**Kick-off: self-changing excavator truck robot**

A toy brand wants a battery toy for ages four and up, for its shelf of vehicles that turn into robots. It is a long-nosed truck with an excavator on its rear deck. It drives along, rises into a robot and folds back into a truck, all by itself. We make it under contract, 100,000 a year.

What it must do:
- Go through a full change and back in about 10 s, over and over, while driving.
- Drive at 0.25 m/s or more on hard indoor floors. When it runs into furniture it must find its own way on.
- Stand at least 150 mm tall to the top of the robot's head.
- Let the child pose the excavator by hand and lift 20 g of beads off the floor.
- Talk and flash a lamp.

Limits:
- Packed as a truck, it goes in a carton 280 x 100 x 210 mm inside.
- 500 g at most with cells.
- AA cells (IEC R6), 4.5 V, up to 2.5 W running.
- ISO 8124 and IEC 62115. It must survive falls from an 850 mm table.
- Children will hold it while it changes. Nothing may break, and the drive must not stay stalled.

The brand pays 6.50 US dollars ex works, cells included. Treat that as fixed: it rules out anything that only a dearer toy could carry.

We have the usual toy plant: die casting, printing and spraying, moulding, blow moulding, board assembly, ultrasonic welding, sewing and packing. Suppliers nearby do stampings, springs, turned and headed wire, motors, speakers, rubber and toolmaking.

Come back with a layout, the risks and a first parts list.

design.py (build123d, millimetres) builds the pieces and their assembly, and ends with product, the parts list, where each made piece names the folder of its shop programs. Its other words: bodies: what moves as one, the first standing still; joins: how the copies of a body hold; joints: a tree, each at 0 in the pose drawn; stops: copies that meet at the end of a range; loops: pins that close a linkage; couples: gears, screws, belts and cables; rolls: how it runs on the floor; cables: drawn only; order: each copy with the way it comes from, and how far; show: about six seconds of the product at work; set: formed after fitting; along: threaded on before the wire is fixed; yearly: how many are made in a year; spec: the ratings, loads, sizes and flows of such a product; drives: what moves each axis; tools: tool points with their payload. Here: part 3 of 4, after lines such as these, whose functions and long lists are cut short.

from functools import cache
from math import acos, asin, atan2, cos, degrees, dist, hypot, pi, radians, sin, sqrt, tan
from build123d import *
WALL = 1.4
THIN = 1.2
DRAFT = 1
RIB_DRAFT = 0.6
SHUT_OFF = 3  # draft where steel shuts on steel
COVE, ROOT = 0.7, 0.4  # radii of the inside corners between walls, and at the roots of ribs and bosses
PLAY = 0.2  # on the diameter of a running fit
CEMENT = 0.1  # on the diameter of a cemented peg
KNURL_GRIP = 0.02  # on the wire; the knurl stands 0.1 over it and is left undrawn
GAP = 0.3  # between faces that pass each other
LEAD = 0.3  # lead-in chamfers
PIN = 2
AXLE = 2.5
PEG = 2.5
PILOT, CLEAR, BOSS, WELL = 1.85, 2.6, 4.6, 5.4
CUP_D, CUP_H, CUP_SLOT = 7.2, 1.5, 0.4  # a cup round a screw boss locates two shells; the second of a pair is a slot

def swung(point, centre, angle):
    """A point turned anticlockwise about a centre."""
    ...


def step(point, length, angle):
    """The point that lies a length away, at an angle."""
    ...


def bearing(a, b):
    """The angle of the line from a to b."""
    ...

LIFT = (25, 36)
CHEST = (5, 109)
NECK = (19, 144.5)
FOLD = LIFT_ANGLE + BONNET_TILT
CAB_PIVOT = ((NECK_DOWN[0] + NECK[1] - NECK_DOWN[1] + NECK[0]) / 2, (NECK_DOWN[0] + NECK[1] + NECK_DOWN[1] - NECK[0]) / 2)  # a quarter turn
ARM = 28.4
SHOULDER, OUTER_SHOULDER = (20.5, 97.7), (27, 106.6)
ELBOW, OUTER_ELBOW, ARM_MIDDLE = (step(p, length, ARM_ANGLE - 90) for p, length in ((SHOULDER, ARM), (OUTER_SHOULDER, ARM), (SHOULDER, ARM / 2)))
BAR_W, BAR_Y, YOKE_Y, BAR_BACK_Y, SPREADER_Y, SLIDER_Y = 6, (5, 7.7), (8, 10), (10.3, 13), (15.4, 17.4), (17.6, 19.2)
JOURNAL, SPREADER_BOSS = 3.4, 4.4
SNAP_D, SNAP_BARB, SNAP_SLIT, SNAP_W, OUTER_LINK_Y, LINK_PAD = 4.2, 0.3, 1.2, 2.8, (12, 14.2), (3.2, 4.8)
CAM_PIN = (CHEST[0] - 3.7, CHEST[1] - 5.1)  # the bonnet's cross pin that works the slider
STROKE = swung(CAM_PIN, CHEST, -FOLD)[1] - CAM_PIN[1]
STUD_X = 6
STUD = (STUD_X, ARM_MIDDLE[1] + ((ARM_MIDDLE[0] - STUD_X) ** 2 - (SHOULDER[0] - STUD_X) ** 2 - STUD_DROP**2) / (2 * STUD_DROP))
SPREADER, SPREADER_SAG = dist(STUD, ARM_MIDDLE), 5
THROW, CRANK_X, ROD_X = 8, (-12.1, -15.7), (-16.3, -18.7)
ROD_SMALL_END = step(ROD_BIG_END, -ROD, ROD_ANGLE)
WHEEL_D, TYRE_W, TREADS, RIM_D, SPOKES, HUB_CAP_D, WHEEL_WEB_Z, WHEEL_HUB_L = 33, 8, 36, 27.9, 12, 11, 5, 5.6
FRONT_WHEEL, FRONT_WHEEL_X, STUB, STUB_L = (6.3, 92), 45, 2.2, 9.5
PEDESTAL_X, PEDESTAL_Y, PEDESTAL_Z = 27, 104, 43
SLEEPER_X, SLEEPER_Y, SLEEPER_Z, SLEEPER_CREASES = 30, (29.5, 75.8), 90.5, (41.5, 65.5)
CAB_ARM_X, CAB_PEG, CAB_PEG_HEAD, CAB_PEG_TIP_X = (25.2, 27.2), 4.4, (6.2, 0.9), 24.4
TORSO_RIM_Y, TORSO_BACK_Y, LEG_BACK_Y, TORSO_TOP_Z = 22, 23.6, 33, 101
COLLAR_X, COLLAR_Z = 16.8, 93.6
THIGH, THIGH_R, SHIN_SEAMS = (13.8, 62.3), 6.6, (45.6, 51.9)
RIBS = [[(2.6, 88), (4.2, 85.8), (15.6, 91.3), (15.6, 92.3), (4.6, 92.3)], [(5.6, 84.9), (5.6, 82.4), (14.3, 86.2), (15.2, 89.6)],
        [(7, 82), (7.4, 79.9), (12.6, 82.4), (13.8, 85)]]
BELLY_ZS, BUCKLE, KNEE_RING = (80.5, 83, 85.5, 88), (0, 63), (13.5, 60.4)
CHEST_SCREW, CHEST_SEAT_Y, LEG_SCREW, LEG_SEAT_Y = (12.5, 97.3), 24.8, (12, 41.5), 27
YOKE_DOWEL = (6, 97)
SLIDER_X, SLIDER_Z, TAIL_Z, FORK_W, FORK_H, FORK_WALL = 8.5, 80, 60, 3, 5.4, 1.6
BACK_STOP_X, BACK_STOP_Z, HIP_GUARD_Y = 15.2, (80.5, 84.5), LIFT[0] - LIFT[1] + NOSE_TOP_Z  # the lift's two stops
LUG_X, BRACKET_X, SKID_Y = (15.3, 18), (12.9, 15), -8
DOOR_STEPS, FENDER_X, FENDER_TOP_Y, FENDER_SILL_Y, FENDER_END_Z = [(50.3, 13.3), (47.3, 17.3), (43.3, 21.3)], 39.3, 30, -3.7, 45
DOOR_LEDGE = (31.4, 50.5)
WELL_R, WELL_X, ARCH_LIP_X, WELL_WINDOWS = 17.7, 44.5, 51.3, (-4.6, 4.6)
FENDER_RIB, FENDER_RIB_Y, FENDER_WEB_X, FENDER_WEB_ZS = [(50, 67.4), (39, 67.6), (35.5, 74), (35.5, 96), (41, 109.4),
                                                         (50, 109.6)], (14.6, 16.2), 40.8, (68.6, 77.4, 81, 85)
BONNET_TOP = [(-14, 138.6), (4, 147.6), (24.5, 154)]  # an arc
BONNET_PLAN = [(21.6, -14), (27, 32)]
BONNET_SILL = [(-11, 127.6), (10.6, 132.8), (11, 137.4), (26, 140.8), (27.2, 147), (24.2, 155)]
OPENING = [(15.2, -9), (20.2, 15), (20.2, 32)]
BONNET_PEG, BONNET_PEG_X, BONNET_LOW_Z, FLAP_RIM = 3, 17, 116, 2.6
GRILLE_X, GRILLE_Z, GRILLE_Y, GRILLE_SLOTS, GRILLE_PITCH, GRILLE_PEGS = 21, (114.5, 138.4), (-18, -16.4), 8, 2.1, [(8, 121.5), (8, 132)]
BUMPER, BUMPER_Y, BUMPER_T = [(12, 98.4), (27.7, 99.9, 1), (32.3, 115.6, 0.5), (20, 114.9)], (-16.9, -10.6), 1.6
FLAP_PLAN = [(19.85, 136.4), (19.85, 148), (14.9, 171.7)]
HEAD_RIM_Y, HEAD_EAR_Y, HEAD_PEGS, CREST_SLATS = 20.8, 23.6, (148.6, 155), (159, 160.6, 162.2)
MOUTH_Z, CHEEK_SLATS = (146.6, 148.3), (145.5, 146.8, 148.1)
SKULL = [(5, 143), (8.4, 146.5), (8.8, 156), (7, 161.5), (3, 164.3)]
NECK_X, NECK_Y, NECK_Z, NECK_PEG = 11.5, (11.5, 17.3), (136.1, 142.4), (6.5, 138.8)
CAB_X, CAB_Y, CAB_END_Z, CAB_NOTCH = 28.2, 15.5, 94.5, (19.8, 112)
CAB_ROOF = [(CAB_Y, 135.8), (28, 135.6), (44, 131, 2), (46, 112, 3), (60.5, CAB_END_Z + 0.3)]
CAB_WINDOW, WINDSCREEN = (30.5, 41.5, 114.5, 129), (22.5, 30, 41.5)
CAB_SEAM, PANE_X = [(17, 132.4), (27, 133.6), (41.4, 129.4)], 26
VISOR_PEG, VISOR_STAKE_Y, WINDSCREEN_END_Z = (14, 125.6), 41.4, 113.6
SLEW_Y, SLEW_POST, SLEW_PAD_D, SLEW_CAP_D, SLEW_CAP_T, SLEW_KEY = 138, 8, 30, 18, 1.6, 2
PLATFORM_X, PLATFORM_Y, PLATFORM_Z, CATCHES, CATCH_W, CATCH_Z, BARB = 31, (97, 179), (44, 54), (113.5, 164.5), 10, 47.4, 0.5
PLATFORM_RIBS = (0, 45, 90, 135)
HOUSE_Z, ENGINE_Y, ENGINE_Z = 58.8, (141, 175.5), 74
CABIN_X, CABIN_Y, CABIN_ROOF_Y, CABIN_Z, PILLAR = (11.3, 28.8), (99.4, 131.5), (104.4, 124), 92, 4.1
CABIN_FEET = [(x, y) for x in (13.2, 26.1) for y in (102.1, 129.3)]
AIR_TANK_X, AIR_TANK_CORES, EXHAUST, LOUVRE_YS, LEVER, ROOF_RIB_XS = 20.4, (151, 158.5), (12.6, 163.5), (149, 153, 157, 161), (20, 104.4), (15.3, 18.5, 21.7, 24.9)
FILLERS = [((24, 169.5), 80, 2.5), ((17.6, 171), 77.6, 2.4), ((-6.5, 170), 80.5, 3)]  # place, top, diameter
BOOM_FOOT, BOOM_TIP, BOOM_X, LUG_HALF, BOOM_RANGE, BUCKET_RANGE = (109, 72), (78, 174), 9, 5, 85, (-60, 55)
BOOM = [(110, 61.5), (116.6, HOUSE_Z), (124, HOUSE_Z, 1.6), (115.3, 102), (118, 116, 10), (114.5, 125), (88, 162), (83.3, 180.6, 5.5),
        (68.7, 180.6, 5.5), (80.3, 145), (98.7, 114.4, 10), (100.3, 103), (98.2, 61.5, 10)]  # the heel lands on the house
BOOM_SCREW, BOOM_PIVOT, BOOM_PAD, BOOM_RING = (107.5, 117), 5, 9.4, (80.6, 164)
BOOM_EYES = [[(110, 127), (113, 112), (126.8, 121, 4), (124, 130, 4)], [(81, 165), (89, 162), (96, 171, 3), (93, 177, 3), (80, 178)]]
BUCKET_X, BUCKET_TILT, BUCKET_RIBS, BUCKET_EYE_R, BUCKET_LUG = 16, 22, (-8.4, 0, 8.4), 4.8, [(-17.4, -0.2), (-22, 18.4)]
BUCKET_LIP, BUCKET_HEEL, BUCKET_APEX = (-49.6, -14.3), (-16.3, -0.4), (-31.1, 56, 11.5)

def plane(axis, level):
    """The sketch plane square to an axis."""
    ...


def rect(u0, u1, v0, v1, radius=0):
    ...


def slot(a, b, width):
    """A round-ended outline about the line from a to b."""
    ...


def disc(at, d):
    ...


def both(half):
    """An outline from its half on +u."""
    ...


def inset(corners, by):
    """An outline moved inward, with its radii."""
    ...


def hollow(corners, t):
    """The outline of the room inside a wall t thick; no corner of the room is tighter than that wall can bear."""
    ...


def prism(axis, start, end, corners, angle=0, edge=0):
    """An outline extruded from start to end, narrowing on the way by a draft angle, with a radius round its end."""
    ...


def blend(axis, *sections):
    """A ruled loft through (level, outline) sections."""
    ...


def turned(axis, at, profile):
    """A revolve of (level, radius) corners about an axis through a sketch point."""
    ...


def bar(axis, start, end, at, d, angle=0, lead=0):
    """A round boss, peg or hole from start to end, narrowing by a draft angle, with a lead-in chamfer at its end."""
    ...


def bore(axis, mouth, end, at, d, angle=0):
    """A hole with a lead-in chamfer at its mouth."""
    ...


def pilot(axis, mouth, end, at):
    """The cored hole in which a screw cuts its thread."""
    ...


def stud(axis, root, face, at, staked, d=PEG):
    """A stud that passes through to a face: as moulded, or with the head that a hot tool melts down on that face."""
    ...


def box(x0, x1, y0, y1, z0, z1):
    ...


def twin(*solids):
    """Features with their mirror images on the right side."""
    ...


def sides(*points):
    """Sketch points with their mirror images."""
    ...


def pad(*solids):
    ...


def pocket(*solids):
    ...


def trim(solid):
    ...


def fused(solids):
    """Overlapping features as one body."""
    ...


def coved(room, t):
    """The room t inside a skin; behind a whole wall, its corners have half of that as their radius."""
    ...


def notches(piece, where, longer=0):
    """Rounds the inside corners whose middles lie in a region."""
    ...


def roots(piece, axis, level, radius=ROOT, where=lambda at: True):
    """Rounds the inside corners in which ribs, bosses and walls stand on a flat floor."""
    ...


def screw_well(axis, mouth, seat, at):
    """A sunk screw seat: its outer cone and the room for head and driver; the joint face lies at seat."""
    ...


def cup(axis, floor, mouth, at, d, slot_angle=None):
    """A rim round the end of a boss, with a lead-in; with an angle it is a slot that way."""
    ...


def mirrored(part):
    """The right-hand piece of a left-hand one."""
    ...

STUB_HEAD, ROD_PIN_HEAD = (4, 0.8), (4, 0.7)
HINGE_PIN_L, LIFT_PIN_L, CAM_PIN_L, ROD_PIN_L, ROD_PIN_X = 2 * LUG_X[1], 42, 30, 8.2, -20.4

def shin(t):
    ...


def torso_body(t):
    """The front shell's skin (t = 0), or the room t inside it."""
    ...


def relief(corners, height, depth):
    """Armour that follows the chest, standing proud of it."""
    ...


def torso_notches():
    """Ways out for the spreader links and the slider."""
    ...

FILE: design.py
def make_torso_front():
    with BuildPart() as torso:
        pad(torso_body(0))
        # Ribs and belly plates
        floor = SPREADER_Y[0] - GAP
        pad(*twin(*[relief(corners, 0.9, floor) + prism("y", floor, floor - THIN, corners, 3) for corners in RIBS]))
        pad(*twin(*[relief(rect(0.5, 3.5 + 0.2 * k - 1.6 * (k == 3), z, z + 1.9, 0.6), 0.45, 14) for k, z in enumerate(BELLY_ZS)]))
        # Belt plate, chevron, buckle, hip guards, knee pads
        pad(prism("y", 19.4, 16.2, both([(0, 58.6), (4.8, 61.2), (7.6, 66), (7.6, 68.4), (0, 65.8)]), 10, 0.4),
            prism("y", 18, 16.6, both([(0, 66.4), (6, 69.8), (5.2, 71.6), (0, 68.2)]), 10))
        pad(prism("y", 18, 16.4, both([(1.2, 69.2), (1.9, 71.6), (0, 73.4)]), 10), bar("y", 17, 15.7, BUCKLE, 3.8, 10))
        pad(*twin(prism("y", 20, HIP_GUARD_Y, [(7.4, 65.8), (9.9, 67), (9.9, 68.8), (8.4, 69.2), (7.8, 72), (9.9, 73.8), (9.9, 75.8), (6.2, 75.6),
                                        (5.4, 71.4)], 2)))
        pad(*twin(prism("y", 20.4, 17, [(12.8, 55.4, 1.2), (19.4, 59.6, 5), (18, 66, 4), (11.6, 68.6, 1.2), (7.4, 61.6, 5)], 6, 0.7)))
        pad(*twin(turned("y", KNEE_RING, [(17.2, 0.8), (16.6, 0.9), (16.6, 1.7), (17.2, 1.8)])))
        # Shins in three plates, with a rib round the flank
        pocket(*twin(*[prism("y", 10, 18.8, rect(0, 30, z - 0.5, z + 0.5), DRAFT) - shin(0.45) for z in SHIN_SEAMS]))
        pad(*twin(prism("y", TORSO_RIM_Y, 18.8,
                        [(19, SHIN_SEAMS[0] - 0.7), (21.6, SHIN_SEAMS[0] - 0.7), (21.6, SHIN_SEAMS[0] + 0.7), (19, SHIN_SEAMS[0] + 0.7)], 3)))
        pocket(torso_body(THIN), *torso_notches())
        # Rails that keep the spreader links on their studs, the pad for the slider's tail, dowels for the yoke, and screw bosses
        pad(*twin(prism("y", 10.6, SPREADER_Y[0] - GAP - 0.1, rect(STUD_X - 0.7, STUD_X + 0.7, STUD[1] - 3, 100.4), DRAFT) & torso_body(0.5)))
        pad(prism("y", 18, SLIDER_Y[1] - PLAY, rect(-1, 1, TAIL_Z - 1, TAIL_Z + STROKE + 4)),
            *twin(bar("y", YOKE_Y[1], YOKE_Y[0] + 0.2, YOKE_DOWEL, PIN, lead=LEAD)))
        (x, z), r = CHEST_SCREW, BOSS / 2 + 0.1
        corner = [(x - r, TORSO_TOP_Z - 0.6), (x - r, z - 3, r), (COLLAR_X - 0.6, z - 3), (COLLAR_X - 0.6, TORSO_TOP_Z - 0.6)]
        pad(*twin(prism("y", YOKE_Y[1] + 0.5, TORSO_RIM_Y, corner, RIB_DRAFT),
                  bar("y", 16, LEG_SEAT_Y, LEG_SCREW, BOSS + 0.25, RIB_DRAFT) & (shin(0.5) + box(0, 20, 20, 30, 30, 50))))
        middle = (YOKE_Y[1] + TORSO_RIM_Y) / 2
        pocket(*twin(*[pilot("y", mouth, middle, CHEST_SCREW) for mouth in (YOKE_Y[1], TORSO_RIM_Y)], pilot("y", LEG_SEAT_Y, 19.4, LEG_SCREW)))
    return torso.part


def calf(t):
    """The box behind the left shin, which carries the lift pin."""
    return coved(prism("y", TORSO_RIM_Y - t, LEG_BACK_Y - t, inset([(7.6, 30), (20.6, 30), (20.6, 54), (18, 58), (7.6, 58)], t), DRAFT), t)


def rod_way():
    return prism("x", ROD_X[1] - GAP, ROD_X[0] + GAP, [(TORSO_BACK_Y + 2.4, 32), (LEG_BACK_Y - 3.5, 32), (LEG_BACK_Y - 3.5, 29), (LEG_BACK_Y + 1, 29),
                                                       (LEG_BACK_Y + 1, 54.4), (TORSO_BACK_Y + 2.4, 54.4)])


def torso_back_holes(out=25):
    """The lift pin grips in the left calf; the rod pin passes the right calf's wall, seats its head there and grips in a block beyond the rod."""
    block, end = ROD_X[0] + GAP, ROD_PIN_X + ROD_PIN_L + 0.5
    head, free, grip = ROD_PIN_HEAD[0] / 2 + PLAY, (AXLE + 0.15) / 2, (AXLE - KNURL_GRIP) / 2
    return [bar("x", 7, out, LIFT, AXLE - KNURL_GRIP), bar("x", -7, -out, LIFT, AXLE + 0.1),
            turned("x", ROD_SMALL_END, [(-out, 0), (-out, head), (ROD_PIN_X, head), (ROD_PIN_X, free), (block + LEAD, free), (block + 2 * LEAD, grip),
                                        (end, grip), (end, 0)])]


def leg_wells():
    return [screw_well("y", LEG_BACK_Y, LEG_SEAT_Y, (side * LEG_SCREW[0], LEG_SCREW[1])) for side in (1, -1)]

def make_torso_back():
    wells = leg_wells()
    with BuildPart() as back:
        pad(prism("y", TORSO_RIM_Y, TORSO_BACK_Y, both([(4.5, 57), (17.9, 57), (17.9, 72), (16.8, 88), (16.8, TORSO_TOP_Z)])), *twin(calf(0)))
        pocket(*twin(calf(WALL)))
        pad(*[outer & calf(0.4).mirror(Plane.YZ) if k else outer & calf(0.4) for k, (outer, _) in enumerate(wells)])
        pad(*twin(prism("y", TORSO_BACK_Y, 26, rect(16.2, 17.8, 57.5, 72), DRAFT)))  # stiffeners
        # Greased rails for the slider's tail, cups for the leg bosses, the rod pin's block, and ribs that stop the lift on the sleeper
        pad(*twin(prism("y", TORSO_RIM_Y, SLIDER_Y[1] + GAP, rect(FORK_W / 2 + 0.15, FORK_W / 2 + 0.15 + THIN, TAIL_Z - 1, TORSO_TOP_Z))))
        pad(*[cup("y", LEG_SEAT_Y, LEG_SEAT_Y - CUP_H, at, BOSS + 0.05, angle) for at, angle in zip(sides(LEG_SCREW), (None, 0))])
        (y, z), (low, high), face = ROD_SMALL_END, BACK_STOP_Z, SLEEPER_Y[0] + 0.18
        block = prism("y", LEG_BACK_Y - 1, y - 3, rect(ROD_X[0] + GAP - 0.07, ROD_PIN_X + ROD_PIN_L + 0.4, z - 2.8, z + 2.8), RIB_DRAFT)
        pad(block - box(-30, 0, 0, LEG_SEAT_Y, 0, LEG_SCREW[1] + BOSS / 2 + 0.4))
        pad(*twin(prism("x", 0, 20, [(TORSO_BACK_Y, low - 7), (face, low), (face, high), (TORSO_BACK_Y, high + 1)])
                  & prism("y", TORSO_BACK_Y, face, rect(BACK_STOP_X - 0.8, BACK_STOP_X + 0.8, 60, 100), RIB_DRAFT)))
        pad(*twin(bar("y", TORSO_BACK_Y, CHEST_SEAT_Y, CHEST_SCREW, WELL)))
        pocket(*[room for _, room in wells],
               *twin(bar("y", TORSO_RIM_Y, LEG_BACK_Y, LEG_SCREW, CLEAR), bar("y", TORSO_RIM_Y, CHEST_SEAT_Y, CHEST_SCREW, CLEAR)))
        roots(back, "y", TORSO_RIM_Y, where=lambda at: FORK_W / 2 + 0.5 < abs(at.X) < FORK_W and at.Z > TAIL_Z)
        roots(back, "y", TORSO_BACK_Y, where=lambda at: at.Z > BACK_STOP_Z[0] - 7.5)
        pocket(rod_way(), *torso_back_holes())
    return back.part


def slider_slots(out=FORK_W):
    """The fork for the cam pin, and the slot that runs on the hinge pin."""
    return [prism("x", -FORK_W, out, slot((CAM_PIN[0] + 0.1, CAM_PIN[1]), (-8, CAM_PIN[1]), PIN + PLAY)),
            prism("x", -FORK_W, out, slot((CHEST[0], CHEST[1] + 0.3), (CHEST[0], CHEST[1] - STROKE - 0.3), PIN + PLAY))]


def slider_head():
    """Its side view: the fork, the guide round the hinge pin, and the arm back to the plate."""
    reach, low, high = (PIN + PLAY) / 2 + FORK_WALL, CAM_PIN[1] - FORK_H / 2, CAM_PIN[1] + FORK_H / 2
    front, rear, top, foot = CHEST[0] - reach, CHEST[0] + reach, CHEST[1] + reach + 0.3, CHEST[1] - STROKE - reach - 0.3
    return [(SLIDER_Y[1], low), (SLIDER_Y[1], high + 1), (rear, top, 2), (front, top, 2), (front, high), (-2.6, high), (-2.6, low), (front, low),
            (front, foot, 2), (rear, foot, 2), (rear, low)]


def make_slider():
    """It runs on the hinge pin beside the cam pin, and by its tail in the pelvis 39 mm or more below, so that it cannot cock."""
    (front, back), pin = SLIDER_Y, CAM_PIN[1]
    with BuildPart() as slider:
        pad(prism("y", front, back, both([(SLIDER_X, SLIDER_Z, 2), (SLIDER_X, pin - 4), (FORK_W, pin + FORK_H / 2 + 1)])))
        pad(prism("y", back, TORSO_RIM_Y - PLAY, rect(-FORK_W / 2, FORK_W / 2, TAIL_Z, pin + FORK_H / 2, 0.8)))
        pad(prism("x", -FORK_W, FORK_W, slider_head()) & prism("y", back, -4, rect(-FORK_W / 2 - 0.1, FORK_W / 2 + 0.1, 80, 130), RIB_DRAFT))
        pad(*twin(bar("y", front, SPREADER_Y[0] - 0.1, STUD, JOURNAL, lead=LEAD)))
        pocket(*slider_slots())
    return slider.part


def yoke_holes(out=LUG_X[1] + 1):
    """The hinge pin's knurl grips in the left lug."""
    left = bore("x", LUG_X[1] + 0.05, LUG_X[0] - 1, CHEST, PIN - KNURL_GRIP) + bar("x", LUG_X[1] + 0.05, out, CHEST, PIN + 2 * LEAD)
    return [left, bar("x", 1 - LUG_X[0], -out, CHEST, PIN + 0.15)]


def make_shoulder_yoke():
    (front, back), outer = YOKE_Y, OUTER_SHOULDER
    with BuildPart() as yoke:
        pad(prism("y", front, back, both([(10, 92.6), (22.6, 93.8, 3), (outer[0] + 3.9, outer[1] - 2.6), (outer[0], outer[1] + 2), (LUG_X[1], 107.5),
                                          (LUG_X[0], 107.5), (LUG_X[0], 100.7)])))
        pad(*twin(bar("y", front, back, outer, 9.2), turned("y", outer, [(front, 3.2), (front - 1.1, 3.3), (front - 1.1, 4.3), (front, 4.6)])))
        # Each lug runs on as a skid, which lands when the truck's bonnet is pressed down and so spares the arms
        side = [(back, 102), (SKID_Y, 103.5, 2.4), (SKID_Y, 109.5, 2.4), (-0.6, 110.5, 1), (-0.6, 116.6, 4), (back, 117)]
        pad(*twin(prism("y", back, SKID_Y - 1, rect(LUG_X[0] - 0.1, LUG_X[1] + 0.1, 90, 125), RIB_DRAFT) & prism("x", 10, 25, side)))
        pocket(*yoke_holes(), *twin(bore("y", back, front, SHOULDER, JOURNAL + PLAY), bore("y", back, front, outer, SNAP_D + PLAY),
                                    bar("y", front, back, CHEST_SCREW, CLEAR)))
        pocket(box(-FORK_W / 2 - 0.5, FORK_W / 2 + 0.5, front, back, CHEST[1] - STROKE - 3.4, 110))  # the slider's head passes here on its way in
        x, z = YOKE_DOWEL
        pocket(bar("y", back, front, YOKE_DOWEL, PIN + CEMENT), prism("y", back, front, slot((-x - CUP_SLOT / 2, z), (-x + CUP_SLOT / 2, z), PIN + CEMENT)))
    return yoke.part


# Arm links hang from their upper pivot down -z


def make_arm_bar():
    front, back = BAR_Y
    with BuildPart() as arm:
        pad(prism("y", front, back, slot((0, 0), (0, -ARM), BAR_W)))
        chamfer(arm.faces().sort_by(Axis.Y)[0].edges(), 0.4)
        pocket(prism("y", front, front + 0.7, slot((0, -1), (0, 1 - ARM), BAR_W - 2.6)))
        pad(bar("y", back, BAR_BACK_Y[0], (0, -ARM / 2), BOSS))
        pocket(*[bar("y", front, back, (0, z), PEG + PLAY) for z in (0, -ARM)], pilot("y", BAR_BACK_Y[0], front, (0, -ARM / 2)))
    return arm.part


def make_bar_back():
    (front, back), middle = BAR_BACK_Y, (0, -ARM / 2)
    with BuildPart() as arm:
        pad(prism("y", front, back, slot((0, 0), (0, -ARM), BAR_W), DRAFT))
        pad(*[s for z in (0, -ARM) for s in (bar("y", front, BAR_Y[1], (0, z), JOURNAL, RIB_DRAFT),
                                             bar("y", BAR_Y[1], BAR_Y[1] - 1.2, (0, z), PEG, lead=LEAD))])
        pad(bar("y", back, SPREADER_Y[0] - 0.2, middle, BAR_W - 0.3, DRAFT),
            bar("y", SPREADER_Y[0] - 0.2, SPREADER_Y[1] + 0.2, middle, SPREADER_BOSS, RIB_DRAFT))
        pocket(bar("y", SPREADER_Y[1] + 0.2, front, middle, CLEAR, RIB_DRAFT))
    return arm.part


def snap_slits(out=0):
    return [prism("y", OUTER_LINK_Y[0], out, rect(-SNAP_SLIT / 2, SNAP_SLIT / 2, z - SNAP_D / 2 - 0.3, z + SNAP_D / 2 + 0.3)) for z in (0, -ARM)]


def make_outer_link():
    (front, back), r, under = OUTER_LINK_Y, SNAP_D / 2, YOKE_Y[0] - 0.2
    barb = r + PLAY / 2 + SNAP_BARB
    with BuildPart() as link:
        pad(prism("y", front, back, slot((0, 0), (0, -ARM), BAR_W)), bar("y", front, front - 0.25, (0, -ARM / 2), 1.8))
        for z, inward in ((0, -1), (-ARM, 1)):  # snap studs, slit along the link so that both prongs carry its load; a pad beside each bears on the plate
            head = turned("y", (0, z), [(under, 0), (under, barb), (under - 0.5, barb), (under - 1.9, r - 0.3), (under - 1.9, 0)])
            pad(bar("y", front, under, (0, z), SNAP_D), head & prism("y", under, 0, rect(-BAR_W, BAR_W, z - SNAP_W / 2, z + SNAP_W / 2)))
            pad(prism("y", front, BAR_BACK_Y[0], rect(-2, 2, *sorted(z + inward * v for v in LINK_PAD))))
        pocket(*snap_slits())
    return link.part


def make_spreader():
    """From the slider's stud along x to the arm, dipping between them."""
    knee = (SPREADER / 2, -SPREADER_SAG)
    with BuildPart() as link:
        pad(*[prism("y", *SPREADER_Y, slot(end, knee, 5)) for end in ((0, 0), (SPREADER, 0))], bar("y", *SPREADER_Y, (0, 0), 6),
            bar("y", *SPREADER_Y, (SPREADER, 0), 7))
        pocket(bar("y", *SPREADER_Y, (0, 0), JOURNAL + PLAY), bar("y", *SPREADER_Y, (SPREADER, 0), SPREADER_BOSS + PLAY))
    return link.part


@cache
def fender_body(t):
    """The left fender's skin (t = 0), or the room t inside it, which is open inward, below and at the door's end."""
    y, z = FRONT_WHEEL
    inner, sill = FENDER_X - 1.3 - 8 * bool(t), FENDER_SILL_Y - 3
    stairs = [(DOOR_STEPS[0][0] - t, sill)]
    for (x, edge), below in zip(DOOR_STEPS, [*[s[0] for s in DOOR_STEPS[1:]], FENDER_X]):
        stairs += [(x - t, edge - t - 0.1), (below - t, edge - t)]
    door = prism("z", FENDER_END_Z - 1 - t, z - 8, [*stairs, (inner, stairs[-1][1] + 0.05), (inner, sill)])
    rings = [(inner, 3.3, 23.7), (FENDER_X + 2, 3.2, 23.4), (47.5 - t / 2, 2, 22), (ARCH_LIP_X, 0, 19.4)][: 3 if t else 4]
    wing = blend("x", *[(x, disc((y, z + up), 2 * (r - t))) for x, up, r in rings])
    if t:
        return coved(door, t) + wing
    ledge_y, ledge_z = DOOR_LEDGE
    side = prism("x", inner, FENDER_X, [(18, FENDER_END_Z - 1), (ledge_y, FENDER_END_Z - 1), (ledge_y, ledge_z), (FENDER_TOP_Y, ledge_z + 0.6),
                                        (FENDER_TOP_Y, 108, 6), (21, 116), (7.5, 121.5), (2.8, 121.5), (8, 110)])
    lamp = blend("x", (FENDER_X - 0.1, [(3.2, 121.2), (7.4, 121.2), (20.6, 115.6), (27, 109), (9, 112)]),
                 (FENDER_X + 3, [(5.4, 119.4), (7.4, 119.4), (19.2, 114.4), (24.6, 109.4), (10, 112.6)]))
    return fused([door, wing, side, lamp])


def fender_holes(out=4):
    return [bar("y", YOKE_Y[1] + 0.5, out, at, d + PLAY) for at, d in ((ELBOW, JOURNAL), (OUTER_ELBOW, SNAP_D))]


def fender_room():
    """What lies inside the fender's wall, and inboard of it."""
    return fender_body(0.65) + box(20, FENDER_X - 0.6, 6, 20, 50, 112)


def fender_rib(outline, front, back):
    return prism("y", 5, 18, outline) & prism("x", 50, 20, rect(front - 0.1, back + 0.1, 40, 130), RIB_DRAFT) & fender_room()


@cache
def fender_shell():
    (y, z), back = FRONT_WHEEL, WELL_X - THIN
    with BuildPart() as fender:
        pad(fender_body(0))
        pocket(fender_body(1.3))
        pad(bar("x", ARCH_LIP_X - 1, back, FRONT_WHEEL, 2 * (WELL_R + 1.4), DRAFT))
        # Bracket for the two links
        outline = [(49.6, ELBOW[1] - 4), (ELBOW[0] - 5.3, ELBOW[1] - 3.4, 3.1), (OUTER_ELBOW[0] - 2.8, OUTER_ELBOW[1] + 4.2, 4),
                   (49.6, OUTER_ELBOW[1] + 4.6)]
        pad(prism("y", 5, 13, outline) & prism("x", 49.6, 20, rect(YOKE_Y[0] - 0.15, YOKE_Y[1] + 0.15, 50, 100), RIB_DRAFT))
        # Against knocks: a gusset over the bracket, a rib behind the links and webs between them
        pad(fender_rib([(OUTER_ELBOW[0] - 1.5, 83), (FENDER_WEB_X - 2.4, 87, 6), (FENDER_WEB_X - 1.6, 98), (back + 0.4, 107), (50, 107), (50, 83)],
                       YOKE_Y[0] - 0.1, YOKE_Y[1] + 0.1), fender_rib(FENDER_RIB, *FENDER_RIB_Y))
        pad(*[prism("x", 50, FENDER_WEB_X, rect(YOKE_Y[0] + 1, FENDER_RIB_Y[0] + 0.8, at - 0.8, at + 0.8), RIB_DRAFT) & fender_room()
              for at in FENDER_WEB_ZS])
        pocket(bar("x", 60, WELL_X, FRONT_WHEEL, 2 * WELL_R + 0.55, DRAFT), *fender_holes())
        roots(fender, "x", WELL_X, COVE)
        roots(fender, "x", back)
        # Wheel boss with its rib and windows
        pad(bar("x", back, FRONT_WHEEL_X - STUB_L + WHEEL_HUB_L - 1.2, FRONT_WHEEL, 5.2, DRAFT),
            bar("x", WELL_X, FRONT_WHEEL_X - 0.15, FRONT_WHEEL, 5.2), box(back - 2.2, back, y - 6.5, y + 3.6, z - 0.6, z + 0.6))
        pocket(bore("x", FRONT_WHEEL_X - 0.15, FRONT_WHEEL_X - STUB_L + WHEEL_HUB_L - 0.1, FRONT_WHEEL, STUB - KNURL_GRIP),
               *[box(back, WELL_X, y - 2.4, y + 1.4, z + k - 1.7, z + k + 1.7) for k in WELL_WINDOWS])
        # Door seam
        x = DOOR_STEPS[0][0]
        pocket(box(x - 0.3, x, 9.4, 10, 50, 71))
        trim(prism("x", 26, 60, [(FENDER_SILL_Y + 3, FENDER_END_Z - 0.2), (40, FENDER_END_Z - 0.2), (40, 130), (FENDER_SILL_Y - 0.3, 130),
                                 (FENDER_SILL_Y - 0.3, 75)], RIB_DRAFT))
    return fender.part


def make_left_fender():
    with BuildPart() as fender:
        add(fender_shell())
        pocket(bar("x", WELL_X - 2 * THIN, 60, CHEST, PIN + 0.3, -RIB_DRAFT))  # the hinge pin is pressed through here, before the wheel covers it
    return fender.part


def make_right_fender():
    return mirrored(fender_shell())


# Bonnet, grille, flap and head


def under_arc(points, drop, floor):
    """What lies under the arc through three (y, z) points, lowered by drop, right across the toy."""
    with BuildPart(mode=Mode.PRIVATE) as body:
        with BuildSketch(plane("x", -40)):
            arc = Edge.make_three_point_arc(*points)
            with Locations(arc.arc_center):
                Circle(arc.radius - drop)
            Polygon(*[c[:2] for c in floor], align=None, mode=Mode.INTERSECT)
        extrude(amount=80)
    return body.part


@cache
def bonnet_body(t):
    body = prism("z", BONNET_LOW_Z - t, 160, inset(both(BONNET_PLAN), t - 0.2), RIB_DRAFT) & under_arc(BONNET_TOP, t, rect(-20, 40, 110, 165))
    top = max(body.faces(), key=lambda f: f.center().Z)
    return coved(body.fillet(2.4 - t, [e for e in top.edges() if e.length > 30 and abs(e.center().X) > 15]), t)


def bonnet_sill():
    """What is cut away under the bonnet's sides and behind them."""
    return prism("x", -40, 40, [(BONNET_SILL[0][0] - 0.3, 100), *BONNET_SILL, (24, 170), (50, 170), (50, 100)])


BRACKET = [(-13.2, 138), (-13.2, 116), (CAM_PIN[0] - 2.6, CAM_PIN[1] - 3.4, 2.4), (CHEST[0] + 3.4, CHEST[1] - 3.2, 3),
           (CHEST[0] + 2.4, CHEST[1] + 2.6, 2), (-3, 124), (-8.6, 126), (-8.8, 140.6)]


def bracket_web():
    """The slab from which a bracket is cut; it thins downward."""
    return prism("z", 141, 98, rect(BRACKET_X[0] - 0.3, BRACKET_X[1] + 0.15, -20, 20), RIB_DRAFT)


def bonnet_side_holes(out=16):
    return [*twin(bar("x", 11, out, CHEST, PIN + PLAY)), bar("x", 11, out, CAM_PIN, PIN - KNURL_GRIP),
            bar("x", -11, -out, CAM_PIN, PIN - KNURL_GRIP)]


def bonnet_front_holes(out=-15):
    return twin(*[bar("y", -12, out, at, PEG + PLAY) for at in GRILLE_PEGS])


def bonnet_opening():
    return prism("z", 160, 136, inset(both(OPENING), -0.2), RIB_DRAFT)


def bonnet_notch():
    """The opening's edge steps back over the pegs."""
    return prism("z", 160, NECK[1] + 3, rect(OPENING[1][0] - 1, OPENING[1][0] + 1, NECK[0] - 3.4, NECK[0] + 1.4), RIB_DRAFT)


def make_bonnet():
    x = OPENING[1][0]
    with BuildPart() as bonnet:
        pad(bonnet_body(0))
        vent = prism("x", 20, 30, [(-13.7, 110), (-2, 110), (-3.4, 139.2, 1),
                                   (-13.2, 136, 1)]) & prism("z", BONNET_LOW_Z, 140, both([(22.8, -14), (24.4, 0)]), RIB_DRAFT)  # it runs down to the rim
        pad(*twin(vent))
        pocket(bonnet_body(WALL))
        pad(*twin(prism("z", 154, NECK[1] - 3, rect(x - 0.5, x + 2.1, 14.5, 23.5), RIB_DRAFT) & bonnet_body(0.5)))
        pocket(bonnet_sill(), bonnet_opening(), *twin(bonnet_notch()))
        pad(*twin(bar("x", x + 0.5, BONNET_PEG_X, NECK, BONNET_PEG, lead=LEAD)))
        pad(*twin(prism("x", 10, 18, BRACKET) & bracket_web()))
        notches(bonnet, lambda at: abs(at.X) < BRACKET_X[1] + 1 and at.Y < BRACKET[0][0] + 1, longer=15)
        pocket(*bonnet_side_holes(), *bonnet_front_holes())
    return bonnet.part


def bowed(front, half, back):
    """What lies behind a front that bows forward in plan: y in the middle and at x = half."""
    with BuildPart(mode=Mode.PRIVATE) as body:
        with BuildSketch(plane("z", 80)):
            arc = Edge.make_three_point_arc((-half, front[1]), (0, front[0]), (half, front[1]))
            with Locations(arc.arc_center):
                Circle(arc.radius)
            Polygon(*[c[:2] for c in rect(-50, 50, -30, back)], align=None, mode=Mode.INTERSECT)
        extrude(amount=80)
    return body.part


def grille_body(t):
    rim = BONNET_PLAN[0][1] - 0.2
    outline = [*inset(rect(-GRILLE_X, GRILLE_X, GRILLE_Z[0] - 1.6, GRILLE_Z[1]), t)[:2], *inset(rect(-GRILLE_X, GRILLE_X, *GRILLE_Z, 3.4), t)[2:]]
    body = prism("y", rim + t, -20, outline, 6) & Pos(0, t * 1.5, 0) * bowed(GRILLE_Y, GRILLE_X, 0)
    return body if t else body.chamfer(0.8, None, [e for e in body.faces().sort_by(Axis.Y)[0].edges() if e.center().Z > GRILLE_Z[0]])


def make_grille(staked=True):
    bumper, face = bowed(BUMPER_Y, BUMPER[2][0], 10), bowed(GRILLE_Y, GRILLE_X, 0)
    with BuildPart() as grille:
        pad(grille_body(0))
        pad((bumper - Pos(0, BUMPER_T, 0) * bumper) & prism("y", 0, -25, inset(both(BUMPER), -0.25), DRAFT))
        pocket(grille_body(THIN))
        # Two sunk panels of slats, a slot under each, and the badge plate between them
        slats = [prism("y", -20, -10, slot((x, GRILLE_Z[0] + 4.4), (x, GRILLE_Z[1] - 4.4), 1.1))
                 for x in [3.1 + k * GRILLE_PITCH for k in range(GRILLE_SLOTS)]]
        panel = prism("y", -20, -10, rect(2.2, 18.7, GRILLE_Z[0] + 3.4, GRILLE_Z[1] - 3.2, 0.8))
        pocket(*twin(*[s - Pos(0, 0.9, 0) * face for s in (*slats, box(2.2, 18.7, -20, -10, GRILLE_Z[0] + 1, GRILLE_Z[0] + 2.5))],
                     panel - Pos(0, 0.25, 0) * face))
        pad(prism("y", GRILLE_Y[0] + 1, GRILLE_Y[0] - 0.5, both([(1.6, 130.4), (2.9, 133), (2.9, 136.4)]), 6))
        for at in GRILLE_PEGS:
            front = BONNET_PLAN[0][1] - 0.2 + (at[1] - BONNET_LOW_Z) * tan(radians(RIB_DRAFT))
            pad(*twin(bar("y", GRILLE_Y[0] + 1.5, front, at, 3.7, DRAFT), stud("y", front, front + WALL + 0.03, at, staked)))
    return grille.part


def flap_skin(drop):
    """The bonnet's top as it lies on the open flap."""
    return under_arc([swung(p, NECK, -FOLD) for p in BONNET_TOP], drop, rect(0, 40, 120, 190))


def make_flap(staked=True):
    plan, (y, z) = both(FLAP_PLAN), NECK
    back_of_head = both([(5, 143.4), (7.8, 146.5), (7.8, 157), (6.2, 161.8), (3, 163.6), (3, 166.2)])
    with BuildPart() as flap:
        pad(prism("y", 15, 35, plan) - flap_skin(FLAP_RIM))
        pocket(coved(prism("y", 15, 35, inset(plan, THIN)) & flap_skin(WALL), THIN))
        pad(prism("y", 30, HEAD_RIM_Y, inset(back_of_head, -0.15),
                  DRAFT) - prism("y", HEAD_RIM_Y, 30, inset(back_of_head, THIN), DRAFT).intersect(flap_skin(WALL)))
        pad(*[bar("y", 30, HEAD_RIM_Y, (0, at), 5.2, DRAFT) for at in HEAD_PEGS],
            *[s for at in sides(NECK_PEG) for s in (bar("y", 30, y, at, 4.1, DRAFT), stud("y", y, NECK_Y[1] - WALL, at, staked))])
        pad(*twin(prism("y", 30, y, rect(BONNET_PEG_X + 0.2, FLAP_PLAN[0][0] - 0.05, z - 5, z + 5),
                        RIB_DRAFT) & prism("x", 0, 30, [(y, z - 3.2), (y, z + 3), (31, z + 3.3), (31, z - 5.5)])))
        trim(flap_skin(0))
        floor = flap_skin(WALL).shell()
        notches(flap, lambda at: abs(at.X) < NECK_X and at.Z > NECK_Z[1] and floor.distance_to(at) < 0.001)
        pocket(bar("x", -25, 25, NECK, BONNET_PEG + PLAY) & box(-25, 25, 0, 40, 0, 200) - box(-15, 15, 0, 40, 0, 200))
        pocket(*[bore("y", HEAD_RIM_Y, 24.6, (0, at), PEG + CEMENT) for at in HEAD_PEGS])
    return flap.part


def head_body(t):
    if t:
        return prism("y", HEAD_RIM_Y + t, 15.4, both([(3, 145), (5.2, 147), (5.4, 155.6), (4, 159.6), (2.2, 161)]),
                     6) + prism("y", HEAD_RIM_Y + t, 18.4, inset(both(SKULL), t + 0.1), 6)
    face = [(3.2, 143.6), (5.6, 146.4), (5.9, 155.8), (4.7, 159.4), (2, 161.3)]
    return blend("y", (HEAD_RIM_Y, both(SKULL)), (17.4, inset(both(SKULL), 0.4)), (13.8, both(face)))


def make_head():
    rim, back = HEAD_RIM_Y, HEAD_EAR_Y
    with BuildPart() as head:
        pad(head_body(0))
        # Crest with its vent
        pad(blend("y", (rim, both([(1.6, 155), (3.1, 158), (3.1, 166.4)])), (10, both([(1.4, 156), (2.9, 158.2), (2.9, 165.6)])),
                  (8.8, both([(1.2, 156.6), (2.7, 158.4), (2.7, 164.4)]))))
        pocket(prism("y", 8.8, 10.2, both([(0.8, 157.5), (1.75, 158.8), (1.75, 163.5)]), 3))
        pad(*[box(-1.9, 1.9, 9.4, 10.4, z, z + 0.8) for z in CREST_SLATS])
        # Brow, temple plates, nose and mouth guard, chin
        pad(blend("y", (rim, both([(0, 153.3), (9.1, 154.9), (9.1, 157.7), (4, 158.5)])),
                  (18.6, both([(0, 153.4), (9, 155), (9, 157.6), (4, 158.4)])),
                  (14.6, both([(0, 153.6), (6.6, 155.1), (6.4, 157.4), (3.4, 158.2)])),
                  (9.6, both([(0, 153.9), (0.5, 154.2), (0.5, 154.8), (0.3, 155.2)]))))
        pad(*twin(blend("y", (rim, [(2.2, 160), (8.2, 158.6), (7.2, 162.4), (2.2, 165.4)]),
                        (15, [(2.2, 160.2), (6.4, 159.2), (5.8, 161.2), (2.2, 163)]))))
        pad(blend("y", (14.4, both([(0, 148.6), (4, 149.6), (5, 152.2), (0, 151.8)])),
                  (11.2, both([(0, 149), (0.4, 149.3), (0.4, 150.6), (0, 150.8)]))))
        pad(blend("y", (14.4, both([(2.4, 143.6), (3.6, 146.6), (3.6, 148.9)])), (12.1, both([(0.4, 144.2), (0.5, 146.4), (0.5, 148.7)]))))
        pad(blend("y", (rim, both([(1.8, 142.6), (1.3, 145.8)])), (14.4, both([(1.6, 142.7), (1.1, 145.6)])),
                  (11.6, both([(0.8, 142.8), (0.4, 144.6)]))))
        pocket(*twin(prism("y", 10, 14.7, [(2.6, 152.7), (6.2, 152.9), (7, 154.7), (2.2, 153.7)])))  # eyes
        pocket(prism("y", 10, 13.3, rect(-2.8, 2.8, *MOUTH_Z)))
        # Cheek vents
        pad(*twin(blend("y", (rim, [(4.2, 142.6), (8.2, 144), (8.9, 152), (4.2, 152)]),
                        (15.2, [(4.3, 142.7), (7.7, 144.1), (7.8, 151), (4.3, 151.2)]),
                        (13.2, [(4.4, 142.8), (7.4, 144.2), (7.4, 150.2), (4.4, 150.3)]))))
        pocket(*twin(prism("y", 13.2, 14.4, [(5.3, 144.4), (6.5, 144.9), (6.5, 149.4), (5.3, 149.4)])))
        pad(*twin(*[box(5.2, 6.6, 13.8, 14.5, z, z + 0.5) for z in CHEEK_SLATS]))
        # Ears with fins swept back and out
        fin = blend("y", (back, [(8.3, 144.4), (10.6, 145), (12, 162), (9.6, 162.2)]),
                    (rim, [(8.2, 144.5), (10.4, 145.1), (10.9, 159.6), (8.2, 159.8)]), (17.2, [(7.6, 145.6), (9.2, 146.2), (9.4, 152), (7.6, 153)]))
        pad(*twin(fin, prism("x", 9, 11.3, [(back - 5.8, 145.6, 2.7), (back + 1, 145.5), (back + 1, 151.3), (back - 5.8, 151.2, 2.7)],
                             4) & prism("y", back, 15, rect(0, 11.25, 140, 160), DRAFT)))  # the ear runs straight back
        pad(*twin(prism("x", 10.5, 11.7, slot((back - 3, 148.4), (back + 2, 148.4), 3)) & prism("y", back, 15, rect(0, 11.7, 140, 160), DRAFT)))
        pocket(head_body(THIN), prism("y", rim + 1, 11.4, both([(1.6, 158.6), (1.9, 164.9)]), 2))
        pad(*[s for z in HEAD_PEGS for s in (bar("y", 14.5, rim, (0, z), 3.1, DRAFT), bar("y", rim, rim + 2.6, (0, z), PEG, lead=LEAD))])
    return head.part


def make_neck():
    (front, back), (low, top) = NECK_Y, NECK_Z
    with BuildPart() as neck:
        pad(prism("y", front, back, both([(NECK_X, low), (NECK_X, top, 2)]), DRAFT))
        pocket(prism("y", front, back - WALL, both([(NECK_X - THIN, low - 1), (NECK_X - THIN, top - 1.1, 1)]), DRAFT),
               *twin(bar("y", front, back, NECK_PEG, PEG + PLAY)))
    return neck.part


# Cab, lying on its back as the robot stands


def cab_side(t):
    """The cab's side view; the room inside is open below and behind."""
    return inset([*CAB_ROOF[:-1], step(CAB_ROOF[-1], 8, bearing(*CAB_ROOF[-2:])), (0, 80), (0, CAB_ROOF[0][1] + 0.25)][1:], t)


def cab_end():
    """What lies behind the cab's rear edge, which leans away from the arms."""
    root = (CAB_PIVOT[0] - 5.5, CAB_END_Z)
    low = step(root, 50, 180 - SHUT_OFF)
    return prism("x", -50, 50, [low, root, (90, CAB_END_Z + 0.6), (90, 40), (low[0], 40)])


def cab_notch():
    """The step in the cab's lower edge."""
    y, z = CAB_NOTCH
    return prism("x", -50, 50, [(0, 90), (y, 90), (y, z - 1), (CAB_Y - 1, z + 0.3), (0, z)])


def cab_arms(half):
    """The side view of the arms to the sleeper, half each way across the toy; their roots run along the rear edge to the roof."""
    (y, z), roof = CAB_PIVOT, CAB_ROOF[-1][0] - 1.6
    return prism("x", -half, half, [(y - 6, CAB_END_Z + 0.7), (y - 4.2, z - 4.2, 3.8), (y + 4.2, z - 4.2, 3.8), (y + 6, CAB_END_Z - 0.1),
                                    (roof + 0.6, CAB_END_Z + 0.3), (roof - 0.3, CAB_END_Z + 1.4)])


@cache
def cab_body(t):
    body = prism("x", -40, 40, cab_side(t)) & prism("y", CAB_Y - t, 70, rect(t - CAB_X, CAB_X - t, 60, 150), 1.5)
    roof = [e for e in body.edges() if abs(e.center().X) > 20 and e.center().Y > 29 and e.center().Z > 92 and (e @ 0 - e @ 1).length > abs((e @ 0 - e @ 1).X) + 0.1]
    return body.chamfer(1.2 - t * 0.6, None, roof)


def cab_side_holes(out=30):
    """Window, the seam that runs before it, and the pivot's hole."""
    y0, y1, z0, z1 = CAB_WINDOW
    seam = fused([prism("x", 26, out, slot(a, b, 0.7)) for a, b in zip(CAB_SEAM, CAB_SEAM[1:])])
    return twin(prism("x", 24.5, out, [(y0, z0, 0.8), (y1, z0, 0.8), (y1, z1 - 1.6, 0.8), (y0, z1, 0.8)]),
                seam - prism("y", CAB_Y, 70, rect(0.3 - CAB_X, CAB_X - 0.3, 60, 150), 1.5),
                bar("x", CAB_ARM_X[0] - 1, out, CAB_PIVOT, JOURNAL + PLAY))


def cab_arm_slab(face):
    """What lies between the arms' inner (0) or outer (1) faces; both lean with the cab's sides."""
    x = CAB_ARM_X[face] + 8 * tan(radians(DRAFT))
    return prism("y", CAB_PIVOT[0] - 8, 70, rect(-x, x, 55 + face, 100 - face), DRAFT)


def windscreen_opening(out=140):
    half, low, high = WINDSCREEN
    return prism("z", 129.6, out, rect(-half, half, low, high, 1.5))


def make_cab():
    y, z = NECK
    with BuildPart() as cab:
        pad(cab_body(0))
        pocket(cab_body(WALL), cab_end(), cab_notch(), windscreen_opening())
        pad(cab_arms(30) & (cab_arm_slab(1) - cab_arm_slab(0)))  # arms to the sleeper
        # Shelf that carries neck and flap, with the lower halves of the bonnet's bearings
        pad(box(-BONNET_PEG_X, BONNET_PEG_X, NECK_Y[1], y, 135, NECK_Z[1]),
            *twin(prism("y", y, y - 2.9, rect(BONNET_PEG_X - WALL, FLAP_PLAN[0][0], 135, z + 3), DRAFT)))
        pocket(*twin(bar("x", BONNET_PEG_X - 0.2, 25, NECK, BONNET_PEG + PLAY), bar("y", NECK_Y[1], y, NECK_PEG, PEG + PLAY),
                     bar("y", 42, 50, VISOR_PEG, PEG + PLAY)), *cab_side_holes())
    return cab.part


def windscreen_body(t):
    """The windscreen with its side panes (t = 0), or the room t inside it."""
    low = WINDSCREEN_END_Z - 5 * t
    return prism("x", -30, 30, cab_side(WALL + t)) & prism("y", WINDSCREEN[1] - 1.5, 50, rect(t - PANE_X, PANE_X - t, low, 140), 1.5)


def make_windscreen():
    with BuildPart() as screen:
        pad(windscreen_body(0))
        pocket(windscreen_body(THIN))
        pad(box(-PANE_X, PANE_X, VISOR_STAKE_Y, 50, WINDSCREEN_END_Z, WINDSCREEN_END_Z + 1.6) & windscreen_body(0))  # lip on its edge
        pad(*twin(bar("y", VISOR_STAKE_Y + 1, VISOR_STAKE_Y, VISOR_PEG, 4.8, DRAFT)))
        pocket(*twin(bar("y", 40, 50, VISOR_PEG, PEG + PLAY)))
    return screen.part


VISOR = [(46.2, 123), (45.4, 132, 2), (38.6, 140.4), (37.6, 139.6), (43.8, 131.6), (44.6, 123)]
VISOR_CAP = [(41, 129), (44.6, 128)]


def make_visor(staked=True):
    with BuildPart() as visor:
        pad(prism("x", -40, 40, VISOR), *twin(prism("x", 27.7, 40, [*VISOR[:4], *VISOR_CAP])))
        trim(prism("y", 36, 48, both([(20, 123.2), (29.2, 129), (29.2, 150)]), DRAFT))
        pocket(cab_body(0))
        pad(*twin(stud("y", 45.2, VISOR_STAKE_Y, VISOR_PEG, staked)))
    return visor.part


# Excavator


def platform_body(t):
    plan = rect(-PLATFORM_X, PLATFORM_X, *PLATFORM_Y, 0 if t else 2)
    return coved(prism("z", PLATFORM_Z[1] + t, PLATFORM_Z[0] + t, inset(plan, t), DRAFT, 0.7 - t), t)


def catch_windows():
    return twin(*[prism("z", PLATFORM_Z[0] - 1, CATCH_Z, rect(PLATFORM_X - WALL - 1, PLATFORM_X + 3, y - CATCH_W / 2, y + CATCH_W / 2), DRAFT)
                  for y in CATCHES])


def make_platform():
    low, post = PLATFORM_Z[0], PEDESTAL_Z - WALL + 0.2
    with BuildPart() as platform:
        pad(platform_body(0))
        pocket(platform_body(WALL), *catch_windows())
        pad(bar("z", low, post, (0, SLEW_Y), SLEW_POST, lead=LEAD), bar("z", low + WALL, low + 6, (0, SLEW_Y), BOSS + 0.6, DRAFT))
        pad(*[prism("z", low + WALL, low + 6, slot(step((0, SLEW_Y), 26, a), step((0, SLEW_Y), -26, a), THIN), RIB_DRAFT) for a in PLATFORM_RIBS])
        roots(platform, "z", low + WALL)
        pocket(pilot("z", post, low + 6, (0, SLEW_Y)),
               *twin(box(2.2, SLEW_POST, SLEW_Y - SLEW_KEY / 2 - 0.1, SLEW_Y + SLEW_KEY / 2 + 0.1, post, post + 1.3)))
    return platform.part


def make_slew_cap():
    """The screw draws its rim against the pedestal: the slew's friction."""
    with BuildPart() as cap:
        pad(turned("z", (0, 0), [(0, CLEAR / 2), (0, SLEW_CAP_D / 2), (-SLEW_CAP_T, SLEW_CAP_D / 2), (-SLEW_CAP_T, CLEAR / 2)]))
        pad(*twin(box(2.3, SLEW_POST / 2 - 0.2, -SLEW_KEY / 2, SLEW_KEY / 2, 0, 1.2)))  # keys in the post, so that the screw can't work loose
    return cap.part


def boom_lug(t=0):
    """The lug on the house that the boom straddles."""
    y, z = BOOM_FOOT
    side = prism("x", -10, 10, inset([(y - 7.3, 50), (y + 7.3, 50), (y + 6.9, z + 7, 6.7), (y - 6.9, z + 7, 6.7)], t))
    return side & prism("z", 50, 85, rect(t - LUG_HALF - 0.23, LUG_HALF + 0.23 - t, 90, 130), RIB_DRAFT)

@cache
def house_body(t):
    """The excavator's house with its engine cover and seat (t = 0), or the room t inside it."""
    low, inner = PLATFORM_Z[0] + WALL - t, PLATFORM_X - WALL - 0.25
    plan = rect(-inner, inner, PLATFORM_Y[0] + WALL + 0.25, PLATFORM_Y[1] - WALL - 0.25, 0 if t else 1.2)
    tier = prism("z", low, HOUSE_Z - t, inset(plan, t), RIB_DRAFT, 0 if t else 0.8)
    engine = prism("z", HOUSE_Z - 3, ENGINE_Z - t, inset(rect(-28.6, 28.6, ENGINE_Y[0] - 0.3, ENGINE_Y[1] + 0.3, 3.6 + t / 3), t), 5, 0 if t else 0.9)
    locker = prism("z", HOUSE_Z - 3, 66 - t, inset(rect(12, 25, CABIN_Y[1] + 0.5, ENGINE_Y[0] + 5), t), 2)
    headrest = [(121.6, 82.8)] if t else [(123.5, 82.4), (121.6, 82.4)]
    seat = prism("x", 10, 30, inset([(109, 55), (127.8, 55), (126.8, 80), *headrest, (119.2, 64.3, 2), (109.4, 64.3, 0 if t else 1.5)],
                                    t)) & prism("z", 55, 90, rect(15.8 + t, 24.3 - t, 100, 140), DRAFT)
    return fused([coved(block, t) for block in (tier, engine, locker, seat, boom_lug(t))])


def make_house():
    top, wall, low = ENGINE_Z + 1.2, PLATFORM_X - WALL - 0.3, PLATFORM_Z[0] + WALL
    with BuildPart() as house:
        pad(house_body(0))
        chamfer(house.faces().sort_by(Axis.Z)[0].edges(), COVE - 0.05)  # clears the platform's cove
        # Engine lid with air tank, exhaust, filler pegs and louvres; the driver's lever
        pad(prism("z", ENGINE_Z, top, rect(-25.6, 25.6, ENGINE_Y[0] + 3, ENGINE_Y[1] - 3, 2), 10, 0.6))
        pad(turned("y", (AIR_TANK_X, top - 0.4),
                   [(146, 0), (146.6, 2.8), (148.4, 4.6), (158, 4.6), (158, 4.9), (159.4, 4.9), (159.4, 4.6), (162.6, 4.6), (164, 3),
                    (164.4, 0)]) & box(0, 40, 140, 180, top - 0.2, 90))
        pad(turned("z", EXHAUST, [(top, 0), (top, 2.3), (80.6, 2.2), (81.2, 1.35), (85.6, 1.25), (86, 0.9), (86, 0)]))
        pad(*[bar("z", top, z, at, d, 2, 0.3) for at, z, d in FILLERS])
        pad(*[prism("z", top, top + 1, rect(-20, 7, y - 0.9, y + 0.9), 10) for y in LOUVRE_YS])
        pad(bar("z", HOUSE_Z, HOUSE_Z + 1.2, LEVER, 4.4, 10), bar("z", HOUSE_Z, 65, LEVER, 2.2, 2, 0.3))
        pocket(house_body(WALL), *[bar("z", ENGINE_Z - 2, top + 1.6, (AIR_TANK_X, y), 4.4, 2) for y in AIR_TANK_CORES],
               bar("z", ENGINE_Z - 2, 78.6, EXHAUST, 2.1, DRAFT))
        pad(*twin(prism("z", HOUSE_Z - 1, HOUSE_Z - 8.5, rect(LUG_HALF - WALL + 0.15, LUG_HALF - 0.05, PLATFORM_Y[0] + WALL + 1, ENGINE_Y[0] - 1),
                        RIB_DRAFT)))  # ribs under the lug
        pad(prism("z", HOUSE_Z - 1, HOUSE_Z - 5, rect(1 - LUG_HALF, LUG_HALF - 1, BOOM[2][0] - 3.4, BOOM[2][0] - 2.2), RIB_DRAFT))  # and under the boom's heel
        roots(house, "z", HOUSE_Z - WALL)
        pad(*twin(*[prism("y", y - CATCH_W / 2 + 0.5, y + CATCH_W / 2 - 0.5,
                          [(wall - 0.5, low), (wall, low), (wall + 0.2 + BARB, low + 1.3), (wall + 0.2 + BARB, CATCH_Z - 0.1),
                           (wall - 0.5, CATCH_Z - 0.1)]) for y in CATCHES]))
        pocket(bar("x", -8, 8, BOOM_FOOT, BOOM_PIVOT + PLAY), *[bar("z", HOUSE_Z - WALL, HOUSE_Z, at, PIN + PLAY) for at in CABIN_FEET])
    return house.part


def cabin_windows():
    """Open down to the floor, between four pillars."""
    (x0, x1), (y0, y1), (r0, r1), head = CABIN_X, CABIN_Y, CABIN_ROOF_Y, CABIN_Z - 4.5
    return [prism("x", -10, 50, [(y0 + PILLAR - 0.15, HOUSE_Z - 1), (y1 - PILLAR + 0.2, HOUSE_Z - 1), (r1 - 2.2, head + 0.4, 1), (r0 + 3, head, 1)]),
            prism("y", 80, 150, [(x0 + PILLAR - 0.3, HOUSE_Z - 1), (x1 - PILLAR + 0.3, HOUSE_Z - 1), (x1 - PILLAR - 0.1, head - 0.3, 1),
                                 (x0 + PILLAR + 0.1, head - 0.3, 1)])]


def make_cabin(staked=True):
    (x0, x1), (y0, y1), (r0, r1) = CABIN_X, CABIN_Y, CABIN_ROOF_Y
    with BuildPart() as cabin:
        pad(prism("x", 0, 40, [(y0, HOUSE_Z), (y1, HOUSE_Z), (r1, CABIN_Z + 0.8, 1),
                               (r0, CABIN_Z - 0.8, 1.5)]) & prism("z", HOUSE_Z, 100, rect(x0, x1, 90, 140), RIB_DRAFT))
        pad(*[prism("x", x - 0.9, x + 0.9, [(r0 + 2, CABIN_Z - 1), (r1 - 1.6, CABIN_Z), (r1 - 2, CABIN_Z + 1.15), (r0 + 2.4, CABIN_Z - 0.1)])
              for x in ROOF_RIB_XS])
        pocket(*cabin_windows(), prism("z", CABIN_Z - 6, CABIN_Z - 2, rect(x0 + 1.9, x1 - 1.9, r0 + 3, r1 - 2.2), 2))
        pad(*[stud("z", HOUSE_Z, HOUSE_Z - WALL, at, staked, PIN) for at in CABIN_FEET])
    return cabin.part


def bucket_body(t):
    """The bucket about its pivot, mouth down (t = 0), or the room t inside it."""
    lip, heel = (step(p, -3 * bool(t), bearing(p, BUCKET_APEX)) for p in (BUCKET_LIP, BUCKET_HEEL))
    return coved(prism("x", -20, 20, inset([lip, heel, BUCKET_APEX], t)) & prism("z", -20, 30, rect(t - BUCKET_X - 0.2, BUCKET_X + 0.2 - t, -70, 0), DRAFT), t)


def lug_edges():
    """The lug's lower and upper edge, each from the shell to where it touches the round end."""
    return [(p, step((0, 0), BUCKET_EYE_R, bearing((0, 0), p) + side * degrees(acos(BUCKET_EYE_R / hypot(*p)))))
            for p, side in zip(BUCKET_LUG, (1, -1))]


def bucket_lug(t=0):
    (low, low_end), (high, high_end) = lug_edges()
    if t:
        side = [(high[0] - 2, -12), (-BUCKET_EYE_R, -12), (-BUCKET_EYE_R - 0.4, 8.3 - t), (high[0] - 1.4, high[1] + 0.3 - t)]
        return coved(prism("x", -10, 10, side) & prism("z", -12, 20, rect(1.5 * t - LUG_HALF, LUG_HALF - 1.5 * t, -30, 10), RIB_DRAFT), t)
    halves = [prism("z", 0, end, rect(-LUG_HALF, LUG_HALF, -30, 10), RIB_DRAFT) for end in (20, -12)]
    return (prism("x", -10, 10, [low, low_end, high_end, high,
                                 (high[0] - 1.2, high[1] - 0.4)]) + bar("x", -10, 10, (0, 0), 2 * BUCKET_EYE_R)) & fused(halves)


def bucket_mouth():
    """What lies before the mouth."""
    return prism("x", -30, 30, [BUCKET_HEEL, (0, BUCKET_HEEL[1]), (0, -30), (-70, -30), step(BUCKET_LIP, -15, bearing(BUCKET_LIP, BUCKET_HEEL))])


def make_bucket():
    outline, room = [BUCKET_LIP, BUCKET_HEEL, BUCKET_APEX], bucket_body(WALL)
    with BuildPart() as bucket:
        pad(bucket_body(0))
        # Wear strips round the shell and along the mouth
        for x, half in [*((x, 2.1) for x in BUCKET_RIBS), *sides((BUCKET_X - 1.9, 0.9))]:
            pad(blend("x", *[(x + dx, inset(outline, by)) for dx, by in ((-half, 0.1), (0.4 - half, -0.6), (half - 0.4, -0.6), (half, 0.1))]))
        edge = [BUCKET_LIP, BUCKET_HEEL, step(BUCKET_HEEL, 5.5, bearing(BUCKET_HEEL, BUCKET_APEX)),
                step(BUCKET_LIP, 5.5, bearing(BUCKET_LIP, BUCKET_APEX))]
        pad(prism("x", -20, 20, edge) & prism("z", -20, 30, rect(-BUCKET_X - 0.8, BUCKET_X + 0.8, -70, 0), DRAFT))
        pocket(bucket_mouth())
        pad(bucket_lug())
        pocket(room, bucket_lug(WALL), bar("x", -8, 8, (0, 0), BOOM_PIVOT + PLAY))
        ribs = prism("x", -10, 10, [BUCKET_LUG[0], (-16, 0), (-20, 24), (-42, 24), (-40, 15), (-25, -0.2)]) & bucket_body(0.5)  # they carry the lug into the shell
        pad(*twin(ribs & prism("z", 24, -2, rect(LUG_HALF - 1.9, LUG_HALF, -50, 0), RIB_DRAFT)))
        notches(bucket, lambda at: abs(at.X) > LUG_HALF - 0.5 and room.shell().distance_to(at) < 0.001)
    return bucket.part


@cache
def boom_body(t):
    """The left half's skin with the ram along its back and the ram's two eyes (t = 0), or the room t inside it."""
    ram = [step(p, 1.2, bearing(*BOOM[5:7]) - 90) for p in BOOM[5:7]]
    blocks = [(BOOM, BOOM_X, 0.8), (slot(*ram, 6), 5.6, 2), *[(eye, 6.6, 0.8) for eye in BOOM_EYES]]
    if t == WALL:
        return fused([prism("x", -t, x - t, hollow(corners, t), DRAFT, COVE) for corners, x, _ in blocks])
    return fused([prism("x", -t, x - t, inset(corners, t), DRAFT, edge - t) for corners, x, edge in blocks])


def boom_mouths():
    """The rim is open where the two lugs swing; its ends stop the lowered boom, and the bucket both ways."""
    y, z = BOOM_FOOT
    foot = [BOOM_FOOT, (y + 7.6, z), (y + 8, z - 16), (y - 16, z - 16),
            *[swung(p, BOOM_FOOT, -BOOM_RANGE) for p in ((y - 7.22, z - 16), (y - 7, z))]]
    lower, upper = ([swung((BOOM_TIP[0] + u, BOOM_TIP[1] + v), BOOM_TIP, BUCKET_TILT + turn) for u, v in edge]
                    for edge, turn in zip(lug_edges(), BUCKET_RANGE[::-1]))
    tip = [*upper, BOOM_TIP, *lower[::-1], (BOOM_TIP[0] - 30, BOOM_TIP[1] + 10)]
    return [*[prism("x", LUG_HALF + 0.5, -1, corners, -SHUT_OFF) for corners in (foot, tip)],
            bar("x", LUG_HALF + 0.5, -1, BOOM_TIP, 2 * BUCKET_EYE_R + 0.4, -SHUT_OFF)]


def boom_loop(a, b, t):
    """A hose bracket on the boom's belly, or the recess in it."""
    out = bearing(a, b) - 90
    a, b = step(a, t, bearing(a, b)), step(b, t, bearing(b, a))
    corners = [step(a, 0.2 if t else -1, out), step(b, 0.2 if t else -1, out), step(b, 1.6 + 2 * t, out), step(a, 1.6 + 2 * t, out)]
    return prism("x", -t, 3.4 - t, corners, DRAFT, 0.7 - t)
